Subject: Clip-top glass jar for our kitchen range

Hello,

We sell kitchen storage to homeware shops and want a small clip-top glass jar with a hinged lid, for spices, dried herbs and opened jam. Customers complain about lids that go missing and jars that let the smell out. We expect to sell 500,000 a year.

It should hold at least 225 ml with the lid shut, and let in a scoop 40 mm wide. Shut, it must fit a rack space 105 mm front to back, 75 mm wide and 130 mm high. Empty, it should weigh no more than 300 g.

Nothing may come loose in daily use. The lid must fold back at least 120 degrees, out of the scoop's way, and an empty jar must not fall over when someone lets go of the lid. Opening and closing should take no more than 15 N at the finger. Count on 5,000 openings. For washing, the lid and its seal must come off without tools.

Filled with water and turned upside down for ten minutes, it must not drip. It needs no pressure rating, and nobody will boil or can in it. It goes through the dishwasher at 70 °C. Everything must meet the EU food contact rules (1935/2004). Jam is acidic, so no metal may touch the food, and the jar must not keep the smell of the last spice.

We aim for a complete cost of about 1.30 euros, packed.

We are an ordinary housewares maker. We have presses, plastics and rubber moulding, welding, plating, wire and tube forming, die cutting and a packing line, and the usual suppliers for glass, castings, springs and fasteners.

Regards,
Purchasing, kitchen range

**Design reasoning**

**What has to be held shut, and how hard**

With no pressure inside, the clamp only has to squeeze a seal evenly against glass that is never quite flat. I allow 0.15 mm of error on the jar's sealing face and 0.1 mm on the lid's. The seal must therefore be squeezed by clearly more than 0.25 mm all round.

A soft ring pressed by a narrow ridge needs little force. I take 70 N in all. Over a ridge 49.6 mm in diameter that is 70 / (π × 49.6) = 0.45 N per mm.

**A lid that cannot get lost**

A screw cap seals well but comes off in the hand. A bail sprung over the top of a loose lid has the same fault. So the lid hinges at the rear and is drawn down at the front.

A plain hook pulled over a catch would ask the finger for the full 40 N at the front, against a limit of 15 N. An over-centre lever brings that down and locks itself. It could be stamped and riveted, but the cost aim rules out rivets and extra pieces. Formed wire gives pivots, springs and hinge without a single fastener.

**Body and neck**

The body is 66.4 mm across with a 2.6 mm wall. Filling the rack's 75 mm would bring the wall to within 9 mm of the lever's tip; now a finger has 13 mm. Another millimetre of wall on the straight part would add about 25 g, which takes the jar close to its 300 g, and would cost 10 ml.

The mouth is 46 mm wide. The neck lets the lever's coils tuck in over the shoulder, which is also their stop. Below the rim a thick collar, 62.6 mm across, overhangs a groove for the wire band that carries the clamp and hinge.

**Glass lid, flat seal**

A steel lid would touch the jam, and a plastic one keeps smells, so the lid is pressed glass. A short spigot enters the mouth and carries the gasket. It tapers from 43.4 mm at the gasket's seat towards its tip, to swing clear of the mouth.

The gasket is a flat silicone ring, 2.5 mm thick and 58 mm across, of 30 Shore A. Its 41.8 mm bore stretches 4% over the spigot, and a bead 0.4 mm proud keeps it on. A half-round ridge on the rim, 0.7 mm high, sinks 0.45 mm into it, or 18%. Shut, the flat of the rim stays 0.25 mm clear, so all the force goes to the ridge. A moulded profile would do no more here and needs a mould, so the ring is cut from sheet.

**Two bands that are also the springs**

The neck band lies in the jar's groove and the lid band in a groove round the lid. Both are 1.8 mm wire; lever, latch loop and keeper link are 1.6 mm. At the same pull, 1.6 mm wire in the bands would carry 42% more stress and give 60% more.

The flanks that take the pull have only 10 degrees of draft, so the bands are hardly wedged outward. The open flanks have 25.

The bands' legs are formed past their working position: 11 degrees at the lever's eyes, 9 at the catch and 6 at the hinge. Shut, they are meant to pull 40 N at the catch and 30 N at the hinge. The catch is 32.8 mm from the jar's axis and the hinge 40.8 mm, so the moments are 1,310 and 1,220 N mm, and the squeeze is nearly even.

All wire is 301 stainless spring steel. Plated carbon steel is cheaper to buy, but it needs plating after forming or its cut ends rust in the dishwasher.

**Passing dead centre**

The lever's crank is 9.7 mm from pivot to latch loop, and its tip is 34 mm from the pivot. The loop is 28.07 mm long. From pivot to catch is 19.53 mm, so at dead centre the loop would have to be 9.71 + 19.53 = 29.24 mm long. Wires and gasket give the missing 1.2 mm.

The lever then travels 35 degrees further, until its coils rest on the shoulder. There the loop's pull passes 3.8 mm inside the pivot. Starting to open takes 40 × 3.8 / 34 = 4.5 N at the tip.

**A hinge that holds the lid and lets it go**

The neck band's rear legs end in inward hooks. The lid band's legs end in slots that hang on them, and the slots' depth sets the squeeze at the rear. The slots narrow upward, so the open lid slides only 4.3 mm and its loops pass about 1 mm clear of the keeper link. The hooks' ends turn back and keep the loops on until someone pinches them together.

The keeper link, a flat oval, draws the rear legs together with about 50 N. This tightens the band on the glass so that it does not swivel.

**Making half a million**

- The jar is blown and the lid pressed, both bought from a glassworks. Blowing wants an even wall, round heel and shoulder, and grooves with draft that split tooling can release. We specify the groove roots and sealing faces more closely than the rest.
- The gasket is cut in one stroke of a steel-rule die, which wants one thickness and plain circles.
- The five wires are formed from coil and tumbled to take off burrs. This wants few bend radii, and eyes wound with a pitch so the wire passes itself. There is no welding and no coating.

**Putting it together**

Spread the neck band into the jar's groove, pinch its rear legs and slide on the keeper link. Stretch the gasket over the spigot and spring the lid band into the lid's groove. Hold the lid upright, pinch its loops over the hooks and swing it shut. Spring the lever into the neck band's eyes, then the latch loop into the lever's coils.

**Check against the brief**

- Contents: met, 252 ml under the lid.
- Scoop: met, 46 mm mouth.
- Rack: met, 92 × 66.4 × 115 mm with the lever shut.
- Mass: met, 267 g.
- Lid angle: met, 228 degrees, where it rests on the jar.
- Nothing loose, and washing without tools: not shown. Pinching the loops frees the lid, and the gasket peels off, but the pinch needed, its stress in the lid band, and the pull that hooks, pins and gasket withstand have still to be worked out and tried.
- Standing with the lid open: missed in one case. With the lid straight out behind, 56 g × 58 mm = 3,200 g mm works against 210 g × 26 mm = 5,500, so the empty jar stands. A lid dropped from nearly upright can still tip it. There is no detent to hold the lid. Before release the hinge must be made to brake the lid, so that the empty jar stands wherever the lid is let go; this may cost another piece.
- Finger force: to be tested; I expect 5 to 8 N.
- No drip: to be tested. The nominal squeeze leaves 0.2 mm beyond the glass error. If the wires are 0.5 mm out at one end, the squeeze there can fall to about 10%, or 0.25 mm, and nothing is left. The grooves' heights alone may take 0.35 mm of that 0.5. So loop, crank and slots need closer limits, or the bands' legs more give, before release; then they are gauged and samples leak-tested.
- 5,000 openings: to be tested. I estimate 750 MPa in the neck band at dead centre, and 960 inside its bend, against a yield near 1,350. With every size tight I expect about 1,270, and the inside of the bend then takes a slight set. That costs pull, so the bend must be made easier or the sizes held closer.
- Dishwasher and food contact: to be tested, with suppliers' declarations. Only glass and silicone face the food.
- Smell: to be tested. Glass keeps none, but the silicone ring can take some up, so it comes off to be washed. If that does not clear the smell, the ring's material must change.
- Cost: not costed; the 1.30 euros has yet to be checked against quotes for glass, gasket and wire, plus our forming, cutting, assembly and packing. Bought glass, a die-cut gasket, two wire sizes and no fasteners, welds or plating serve it.

One more hazard: a loop forced off the catch before the lever is fully raised can flick the lid open. Before release the catch must be changed to keep the loop on until the pull is gone, though unhooking may then take more lift. The model still lacks both this catch and the hinge's brake.

design.py (build123d, millimetres) builds the pieces and their assembly, and ends with product, the parts list, where each made piece names the folder of its shop programs. Its other words: bodies: what moves as one, the first standing still; joins: how the copies of a body hold; joints: a tree, each at 0 in the pose drawn; after: joints that move first; holds_by: the pair that keeps a setting, or hand, or load; flexible: thin and springy; stops: copies that meet at the end of a range; order: each copy with the way it comes from, and how far; show: about six seconds of the product at work; slack: loose by nature, but captive; bends: pressed aside as the other moves; in_place: wound, tied or threaded where it sits; yearly: how many are made in a year; spec: the ratings, loads, sizes and flows of such a product; turn: leaves its place by turning.

FILE: design.py
"""Clip-top jar, 250 ml: glass jar and lid, a silicone gasket and five formed wires."""
from math import cos, radians, sin, sqrt, tan

from build123d import *


# Wire; radii are those of its centre line
WIRE_GRADE = "stainless spring steel 301"  # drawn stainless wire for wet springs
BAND_WIRE, WIRE = 1.8, 1.6  # the two bands; lever, loop and link
BEND_R, BAND_BEND_R, LEG_R, EASY_R = 2.0, 2.2, 3.0, 4.0
EYE_R, EYE_GAP = 2.2, 0.3
SIDE_STEP = BAND_WIRE + 0.4  # between wires that swing past each other
PLAY = 0.02  # where a loaded wire bears
GROOVE_R = 1.0  # the bands bed on the round roots of their grooves
BEARING_FLANK, OPEN_FLANK = (10, 0.8), (25, 2.0)  # draft and lip radius; the first takes the clamp's pull

# The bands are the clamp's springs. They are drawn as they sit, shut, with 40 N at the catch and 30 N at the hinge.
# Each loaded leg has a slight bend at its root; SIT is in degrees, the others are the radii of these bends.
SIT, CATCH_SET_R, EYE_SET_R, REAR_SET_R = 2, 5.0, 14.0, 16.0
CATCH_SET, SLOT_SET, EYE_SET, HOOK_SET = -9, 6, 11, 6  # the catch is formed nearly level and pulled down
LID_RING_SET, NECK_RING_SET = 5, -8  # the one closes on the lid, the other keeps the link taut

# Jar
BODY_R, HEEL_R = 33.2, 7.0
SHOULDER_Z, SHOULDER_R = 72.0, 30.0
NECK_R, NECK_Z = 28.6, 85.5
BEAD_R, BEAD_Z = 31.0, 88.0
COLLAR_R, COLLAR_Z, COLLAR_CROWN_R = 31.3, 99.0, 12.0
RIM_R, RIM_Z, LIP_R = 29.8, 104.0, 2.0
MOUTH_R, MOUTH_LIP_R, THROAT_R = 23.0, 1.0, 25.5
SEAL_R, RIDGE_R = 24.8, 0.7  # a half-round sealing ridge tops the rim
WALL, BASE = 2.6, 6.0
STAND_R, PUSH_UP_R, PUSH_UP = 24.5, 18.0, 1.2  # hollow under the base
NECK_BAND_R, NECK_BAND_Z = 30.0, 93.5

# Gasket, of food-grade silicone, 30 Shore A
GASKET_R, GASKET_T = 29.0, 2.5
GASKET_BORE_R = 20.9  # free; stretched 4% over the spigot
SQUEEZE = 0.45  # 18% at the ridge, under the clamp's 70 N

# Lid; heights are above the underside of its flange
LID_Z = RIM_Z + GASKET_T - SQUEEZE
LID_R, LID_H, LID_EDGE_R = 28.8, 9.0, 2.0
FLANGE_EDGE_R = 0.6
LID_BAND_R, LID_BAND_H = 27.3, 3.5
LID_BAND_Z = LID_Z + LID_BAND_H
DISH_R, DISH_FLOOR_R, DISH_DEPTH = 25.5, 23.5, 1.2
RING_R, RING_CROWN_R, RING_H = 20.5, 1.5, 0.6
SPIGOT_R, SPIGOT_TIP_R, SPIGOT_DEPTH = 21.7, 20.0, 6.0  # tapered to swing clear of the mouth
SPIGOT_BEAD = 0.6  # keeps the gasket on
HOLLOW_R, HOLLOW_TOP_R, HOLLOW_H = 17.5, 17.0, 4.8

# Hinge
HOOK_ROOT_X, HOOK_LEG, HOOK_Y = 29.8, 11.0, 13.6
HOOK_END_Y, HOOK_END = 7.8, 3.0  # the hooks' ends turn back and keep the loops on
SLOT_ROOT_X, SLOT_Y, SLOT_RISE = 27.3, 11.0, 0.4
SLOT_SLANT, TAIL_SLANT, SLOT_TAIL = 18, 3, 9.8
SLOT_R = 2.3
KEEPER_LEG = 2.4
WAIST_Y = 12.9  # the rear legs splay from here, so the keeper link stays by the glass
KEEPER_GRIP, NECK_GRIP = 0.1, 0.05  # link and ring are this much short a side, and draw tight with 50 N
KEEPER_GAP = 0.6  # butt in the lower side

# Clamp; tilts are from the vertical, rises from the horizontal
EYE_ROOT_X, EYE_LEG, EYE_Y, EYE_RISE, EYE_TAIL = -32.2, 3.8, 5.8, 65, 3.0
CATCH_ROOT_X, CATCH_LEG, CATCH_DIP, CATCH_Y = -29.7, 4.0, 10, 5.2
CATCH_TIP, CATCH_RISE, CATCH_TIP_Y, NOTCH_R = 7.5, 22, 4.2, 8.0
CRANK_LEG, CRANK_TILT = 10.0, 11
ARM, ARM_TILT, ARM_ROOT, KNEE_Y = 20.5, 23, 3.0, 3.2
TIP, TIP_TILT, TIP_Y = 7.0, 50, 2.0
LOOP_Y, LOOP_TOP_Y, LOOP_R = 10.5, 8.5, 2.5
PIN_END_Y = 2.5
PIN_LEAN = 24  # of the lever's thrust on the eyes, with its coils on the jar's shoulder
LEVER_Y = EYE_Y + SIDE_STEP


def way(angle):
    """Unit vector in the side view, counted from +x toward +z."""
    return Vector(cos(radians(angle)), 0, sin(radians(angle)))


def at_y(point, y):
    return Vector(point.X, y, point.Z)


# Shut, each pin lies where its load pushes it, the crossbar in the catch's notch, and the loop's pins past dead centre.
ON_BAND = (BAND_WIRE + WIRE) / 2 + PLAY
COIL = way(CRANK_TILT - 90) * CRANK_LEG + way(CRANK_TILT) * EYE_R
EYE = Vector(EYE_ROOT_X, 0) + way(180 + SIT) * EYE_LEG + way(SIT - 90) * EYE_R
KNEE = Vector(CATCH_ROOT_X, CATCH_Y) + way(180 + CATCH_DIP) * CATCH_LEG
NOTCH = KNEE + way(90 + (CATCH_DIP - CATCH_RISE) / 2) * NOTCH_R / cos(radians(CATCH_DIP + CATCH_RISE) / 2)
NECK, LID_RING = Vector(0, 0, NECK_BAND_Z), Vector(0, 0, LID_BAND_Z)
KEEPER, HINGE = (NECK + Vector(HOOK_ROOT_X, 0) + way(-SIT) * leg for leg in (KEEPER_LEG, HOOK_LEG))
PIVOT = NECK + EYE + way(90 + PIN_LEAN) * (EYE_R - ON_BAND)
LOOP_PIN = PIVOT + COIL + way(90) * (EYE_R - WIRE - PLAY)
SEAT = LID_RING + at_y(NOTCH, 0) + way(-90) * (NOTCH_R - ON_BAND)


def groove(band_r, band_z, lip_r, below, above):
    """Corners (r, z, fillet) of a band's groove, from its lower lip to its upper; below and above are its flanks."""
    (fall, lower_lip), (rise, upper_lip) = below, above
    centre = Vector(band_r - BAND_WIRE / 2 + GROOVE_R, 0, band_z)
    root = centre - way((rise - fall) / 2) * GROOVE_R / sin(radians(rise + fall) / 2)
    lower, upper = (root.Z + (lip_r - root.X) * tan(radians(draft)) for draft in (-fall, rise))
    return [(lip_r, lower, lower_lip), (root.X, root.Z, GROOVE_R), (lip_r, upper, upper_lip)]


def glass_section(corners):
    """Half section through corners (r, z, fillet), from the axis to the axis."""
    points = [corner[:2] for corner in corners]
    with BuildSketch() as section:
        with BuildLine():
            FilletPolyline(points, radius=[corner[2] for corner in corners[1:-1]])
            Line(points[-1], points[0])
        make_face()
    return section.sketch


def make_jar():
    inside, land = BODY_R - WALL, RIM_Z - RIDGE_R
    section = glass_section([
        (0, PUSH_UP), (PUSH_UP_R, PUSH_UP, HEEL_R), (STAND_R, 0, HEEL_R), (BODY_R, 0, HEEL_R),  # base
        (BODY_R, SHOULDER_Z, SHOULDER_R), (NECK_R, NECK_Z, LIP_R), (BEAD_R, BEAD_Z, EASY_R),  # wall and neck
        *groove(NECK_BAND_R + NECK_GRIP, NECK_BAND_Z, COLLAR_R, OPEN_FLANK, BEARING_FLANK),
        (COLLAR_R, COLLAR_Z, COLLAR_CROWN_R), (RIM_R, land, LIP_R), (MOUTH_R, land, MOUTH_LIP_R),  # collar and rim
        (MOUTH_R, COLLAR_Z, HEEL_R), (THROAT_R, NECK_Z, HEEL_R),  # throat
        (inside, SHOULDER_Z, SHOULDER_R - WALL), (inside, BASE, HEEL_R), (0, BASE),  # inside
    ])
    with BuildPart() as jar:
        with BuildSketch(Plane.XZ):
            add(section)
            with Locations((SEAL_R, land)):
                Circle(RIDGE_R)
        revolve(axis=Axis.Z)
    return jar.part


def make_lid():
    floor = LID_H - DISH_DEPTH
    section = glass_section([
        (0, HOLLOW_H), (HOLLOW_TOP_R, HOLLOW_H, LID_EDGE_R), (HOLLOW_R, -SPIGOT_DEPTH, 1),  # hollow
        (SPIGOT_TIP_R, -SPIGOT_DEPTH, 1), (SPIGOT_R + SPIGOT_BEAD, -GASKET_T - SPIGOT_BEAD, SPIGOT_BEAD),  # spigot
        (SPIGOT_R, -GASKET_T, 0), (SPIGOT_R, 0, 0), (LID_R, 0, FLANGE_EDGE_R),  # gasket's seat
        *groove(LID_BAND_R, LID_BAND_H, LID_R, BEARING_FLANK, OPEN_FLANK),
        (LID_R, LID_H, LID_EDGE_R), (DISH_R, LID_H, LID_EDGE_R), (DISH_FLOOR_R, floor, LID_EDGE_R), (0, floor),  # top
    ])
    with BuildPart() as lid:
        with BuildSketch(Plane.XZ):
            add(section)
            with Locations((RING_R, floor + RING_H - RING_CROWN_R)):
                Circle(RING_CROWN_R)
        revolve(axis=Axis.Z)
    return lid.part


def make_gasket():
    with BuildPart() as gasket:
        with BuildSketch():
            Circle(GASKET_R)
            Circle(GASKET_BORE_R, mode=Mode.SUBTRACT)
        extrude(amount=GASKET_T)
    return gasket.part


def half_ring(radius, front_y, rear_y):
    """One side of a band, eased into a front and a rear leg; gives the points where these legs start."""
    centres = [Vector(side * sqrt((radius + LEG_R) ** 2 - (y + LEG_R) ** 2), y + LEG_R)
               for side, y in ((-1, front_y), (1, rear_y))]
    on_ring = [centre.normalized() * radius for centre in centres]
    on_leg = [centre - Vector(0, LEG_R) for centre in centres]
    TangentArc(on_leg[0], on_ring[0], tangent=(1, 0))
    ThreePointArc(on_ring[0], (0, radius), on_ring[1])
    TangentArc(on_leg[1], on_ring[1], tangent=(-1, 0))
    return on_leg


def eye(centre, start, turn, wire):
    """An eye wound from the angle start toward the middle plane; both its legs leave square to its axis."""
    angles = [turn * k / 16 for k in range(17)]
    points = [centre + way(start + a) * EYE_R - Vector(0, (wire + EYE_GAP) * a / 360) for a in angles]
    return Spline(points, tangents=[way(start + 90), way(start + turn + 90)], tangent_scalars=[1, 1])


def both_sides(half):
    return Wire([*half.edges(), *(edge.mirror(Plane.XZ) for edge in half.edges())])


def neck_band_path():
    """Cranked hook, rear leg, half ring, front leg, pivot eye and crossbar, on each side."""
    waist, hook = KEEPER - NECK, HINGE - NECK
    with BuildLine() as half:
        front, rear = half_ring(NECK_BAND_R, EYE_Y, WAIST_Y)
        FilletPolyline(rear, (HOOK_ROOT_X, WAIST_Y), at_y(waist, WAIST_Y), at_y(hook, HOOK_Y), at_y(hook, HOOK_END_Y),
                       at_y(hook + way(-SIT) * HOOK_END, HOOK_END_Y), radius=[REAR_SET_R, EASY_R, BAND_BEND_R, BAND_BEND_R])
        coil = eye(at_y(EYE, EYE_Y), 90 + SIT, 180 + EYE_RISE - SIT, BAND_WIRE)
        FilletPolyline(front, (EYE_ROOT_X, EYE_Y), coil @ 0, radius=EYE_SET_R)
        corner = coil @ 1 + way(EYE_RISE) * EYE_TAIL
        FilletPolyline(coil @ 1, corner, at_y(corner, 0), radius=BAND_BEND_R)
    return both_sides(half)


def keeper_link_path():
    """A flat oval that draws the neck band's rear legs together."""
    end_y = WAIST_Y + ON_BAND - KEEPER_GRIP - BEND_R
    with BuildLine() as half:
        Line((0, 0, BEND_R), (0, end_y, BEND_R))
        ThreePointArc((0, end_y, BEND_R), (0, end_y + BEND_R, 0), (0, end_y, -BEND_R))
        Line((0, end_y, -BEND_R), (0, KEEPER_GAP / 2, -BEND_R))
    return both_sides(half)


def lid_band_path():
    """Notched catch, half ring and slotted hinge loop, on each side."""
    tip = KNEE + way(180 - CATCH_RISE) * CATCH_TIP
    slot = at_y(HINGE - LID_RING, SLOT_Y) + way(90) * (SLOT_R - BAND_WIRE - PLAY)
    heel, sole, toe = (slot + way(angle) * SLOT_R for angle in (SLOT_SLANT, -90, 180 + TAIL_SLANT))
    top = heel + way(90 + SLOT_SLANT) * (SLOT_RISE - heel.Z) / cos(radians(SLOT_SLANT))
    with BuildLine() as half:
        front, rear = half_ring(LID_BAND_R, CATCH_Y, SLOT_Y)
        FilletPolyline(front, (CATCH_ROOT_X, CATCH_Y), KNEE, at_y(tip, CATCH_TIP_Y), at_y(tip, 0),
                       radius=[CATCH_SET_R, NOTCH_R, BAND_BEND_R])
        FilletPolyline(rear, (SLOT_ROOT_X, SLOT_Y), top, heel, radius=[REAR_SET_R, EASY_R])
        TangentArc(sole, heel, tangent=(1, 0))
        TangentArc(sole, toe, tangent=(-1, 0))
        Line(toe, toe + way(90 + TAIL_SLANT) * SLOT_TAIL)
    return both_sides(half)


def lever_path():
    """Pivot pin, crank, coil for the latch loop, arm and finger tip, on each side."""
    arm = way(-90 - ARM_TILT)
    with BuildLine() as half:
        coil = eye(at_y(COIL, LEVER_Y), 180 + CRANK_TILT, 360 - CRANK_TILT - ARM_TILT, WIRE)
        FilletPolyline((0, PIN_END_Y), (0, LEVER_Y), coil @ 0, radius=BEND_R)
        knee = at_y(coil @ 1 + arm * ARM, KNEE_Y)
        tip = knee + way(-90 - TIP_TILT) * TIP
        FilletPolyline(coil @ 1, coil @ 1 + arm * ARM_ROOT, knee, at_y(tip, TIP_Y), at_y(tip, 0),
                       radius=[EASY_R, EASY_R, BEND_R])
    return both_sides(half)


def latch_loop_path():
    """Pin, leg and crossbar, on each side."""
    top = SEAT - LOOP_PIN
    with BuildLine() as half:
        FilletPolyline((0, PIN_END_Y), (0, LOOP_Y), at_y(top, LOOP_TOP_Y), top, radius=LOOP_R)
    return both_sides(half)


def formed(path, diameter):
    with BuildPart() as wire:
        with BuildSketch(Plane(path @ 0, z_dir=path % 0)):
            Circle(diameter / 2)
        sweep(path=path)
    return wire.part


def make_neck_band():
    return formed(neck_band_path(), BAND_WIRE)


def make_keeper_link():
    return formed(keeper_link_path(), WIRE)


def make_lid_band():
    return formed(lid_band_path(), BAND_WIRE)


def make_lever():
    return formed(lever_path(), WIRE)


def make_latch_loop():
    return formed(latch_loop_path(), WIRE)


if __name__ == "__main__":
    assembly = Compound(children=[
        Location((0, 0, 0)) * make_jar(),  # Jar-1
        Location((0, 0, LID_Z)) * make_lid(),  # Lid-1
        Location((0, 0, LID_Z - GASKET_T)) * make_gasket(),  # Gasket-1
        Location(NECK) * make_neck_band(),  # Neck band-1
        Location(KEEPER) * make_keeper_link(),  # Keeper link-1
        Location(LID_RING) * make_lid_band(),  # Lid band-1
        Location(PIVOT) * make_lever(),  # Lever-1
        Location(LOOP_PIN) * make_latch_loop(),  # Latch loop-1
    ])

# Angles of lever, loop and lid in use. As the lever rises, the hinge legs spring the lid ajar.
LEVER_MOST, LOOP_ON_LEVER, LID_MOST = 153, 138, 228
SHUT, DEAD_CENTRE, EASED, LIFTING, RAISED = (0, 0, 0), (35, 23.7, 0), (70, 47, 0), (110, 78, 3), (150, 117, 8)
UNHOOKED, OPEN = (RAISED[0], LOOP_ON_LEVER, 7), (15, LOOP_ON_LEVER, 125)

STAINLESS = {"material": WIRE_GRADE, "finish": "stainless steel"}
product = {
    "name": "Clip-top glass jar, 250 ml",
    "yearly": 500000,
    "pieces": {
        # Jar and lid come from a glassworks, moulded to these sizes. The jar holds 259 ml to the brim and 252 ml under the lid.
        "Jar": {"bought": "blown soda-lime glass jar 250 ml, 66 x 104, ridge flat to 0.15, groove root +-0.25 across and +-0.2 below the ridge",
                "material": "glass", "finish": "clear", "grams": 202},
        "Lid": {"bought": "pressed soda-lime glass lid 58 x 15, flange flat to 0.1, groove root +-0.4 across and +-0.15 above the flange",
                "material": "glass", "finish": "clear", "grams": 47},
        "Gasket": {"folder": "gasket", "material": "silicone", "finish": "#ff5f22 rubber"},
        "Neck band": {"folder": "neck_band", **STAINLESS, "flexible": True},
        "Keeper link": {"folder": "keeper_link", **STAINLESS},
        "Lid band": {"folder": "lid_band", **STAINLESS, "flexible": True},
        "Lever": {"folder": "lever", **STAINLESS},
        "Latch loop": {"folder": "latch_loop", **STAINLESS},
    },
    "bodies": {
        "jar": ["Jar-1", "Neck band-1", "Keeper link-1"],
        "lid": ["Lid-1", "Gasket-1", "Lid band-1"],
        "lever": ["Lever-1"],
        "loop": ["Latch loop-1"],
    },
    "joins": [
        ["Neck band-1", "Jar-1", "clamp"],  # drawn tight on the groove's root by the link
        ["Keeper link-1", "Neck band-1", "clamp"],  # the legs spring outward into the link's ends
        ["Lid band-1", "Lid-1", "snap"],
        ["Gasket-1", "Lid-1", "press"],  # stretched over the spigot, behind its bead
    ],
    "joints": [
        {"name": "lever", "type": "hinge", "on": "jar", "moves": "lever", "at": PIVOT, "axis": [0, 1, 0], "slack": True,
         "range": [0, LEVER_MOST], "after": {"loop": LOOP_ON_LEVER}, "holds_by": ["Latch loop-1", "Lid band-1"]},
        {"name": "loop", "type": "hinge", "on": "lever", "moves": "loop", "at": LOOP_PIN, "axis": [0, -1, 0], "slack": True},
        # The open lid can also slide along its slots; it turns here about the slots' bottoms
        {"name": "lid", "type": "hinge", "on": "jar", "moves": "lid", "at": HINGE, "axis": [0, 1, 0], "slack": True,
         "range": [0, LID_MOST], "after": {"lever": OPEN[0], "loop": LOOP_ON_LEVER}, "holds_by": "hand"},
    ],
    "stops": [
        {"joint": "lever", "at": 0, "between": ["Lever-1", "Jar-1"]},
        {"joint": "lever", "at": LEVER_MOST, "between": ["Lever-1", "Lid band-1"]},
        {"joint": "lid", "at": 0, "between": ["Gasket-1", "Jar-1"]},
        {"joint": "lid", "at": LID_MOST, "between": ["Lid-1", "Jar-1"]},
    ],
    "bends": [["Lid band-1", "Latch loop-1"]],
    "order": [
        {"put": ["Jar-1"]},
        {"put": ["Neck band-1"], "in_place": "opened"},
        {"put": ["Keeper link-1"], "from": [1, 0, 0], "travel": 15},
        {"group": "lid", "steps": [
            {"put": ["Lid-1"]},
            {"put": ["Gasket-1"], "from": [0, 0, -1], "travel": 12},
            {"put": ["Lid band-1"], "in_place": "opened"},
        ]},
        # The lid is held upright, its loops are pinched over the hooks' ends, and it is then swung shut
        {"put": ["@lid"], "turn": {"at": HINGE, "axis": [0, 1, 0], "angle": 90}, "from": [1, 0, 0], "travel": 20},
        {"put": ["Lever-1"], "in_place": "opened"},
        {"put": ["Latch loop-1"], "in_place": "opened"},
    ],
    "show": [{"move": dict(zip(("lever", "loop", "lid"), pose)), "seconds": seconds} for pose, seconds in (
        (DEAD_CENTRE, 0.4), (EASED, 0.2), (LIFTING, 0.2), (RAISED, 0.3), (UNHOOKED, 0.4), (OPEN, 1.5),
        (UNHOOKED, 1.5), (RAISED, 0.4), (LIFTING, 0.3), (EASED, 0.3), (DEAD_CENTRE, 0.3), (SHUT, 0.2))],
    "spec": {
        "size": [92, 2 * BODY_R, LID_Z + LID_H],
        "grams": 267,
        "loads": [{"joint": "lever", "newtons": 20}],
    },
}
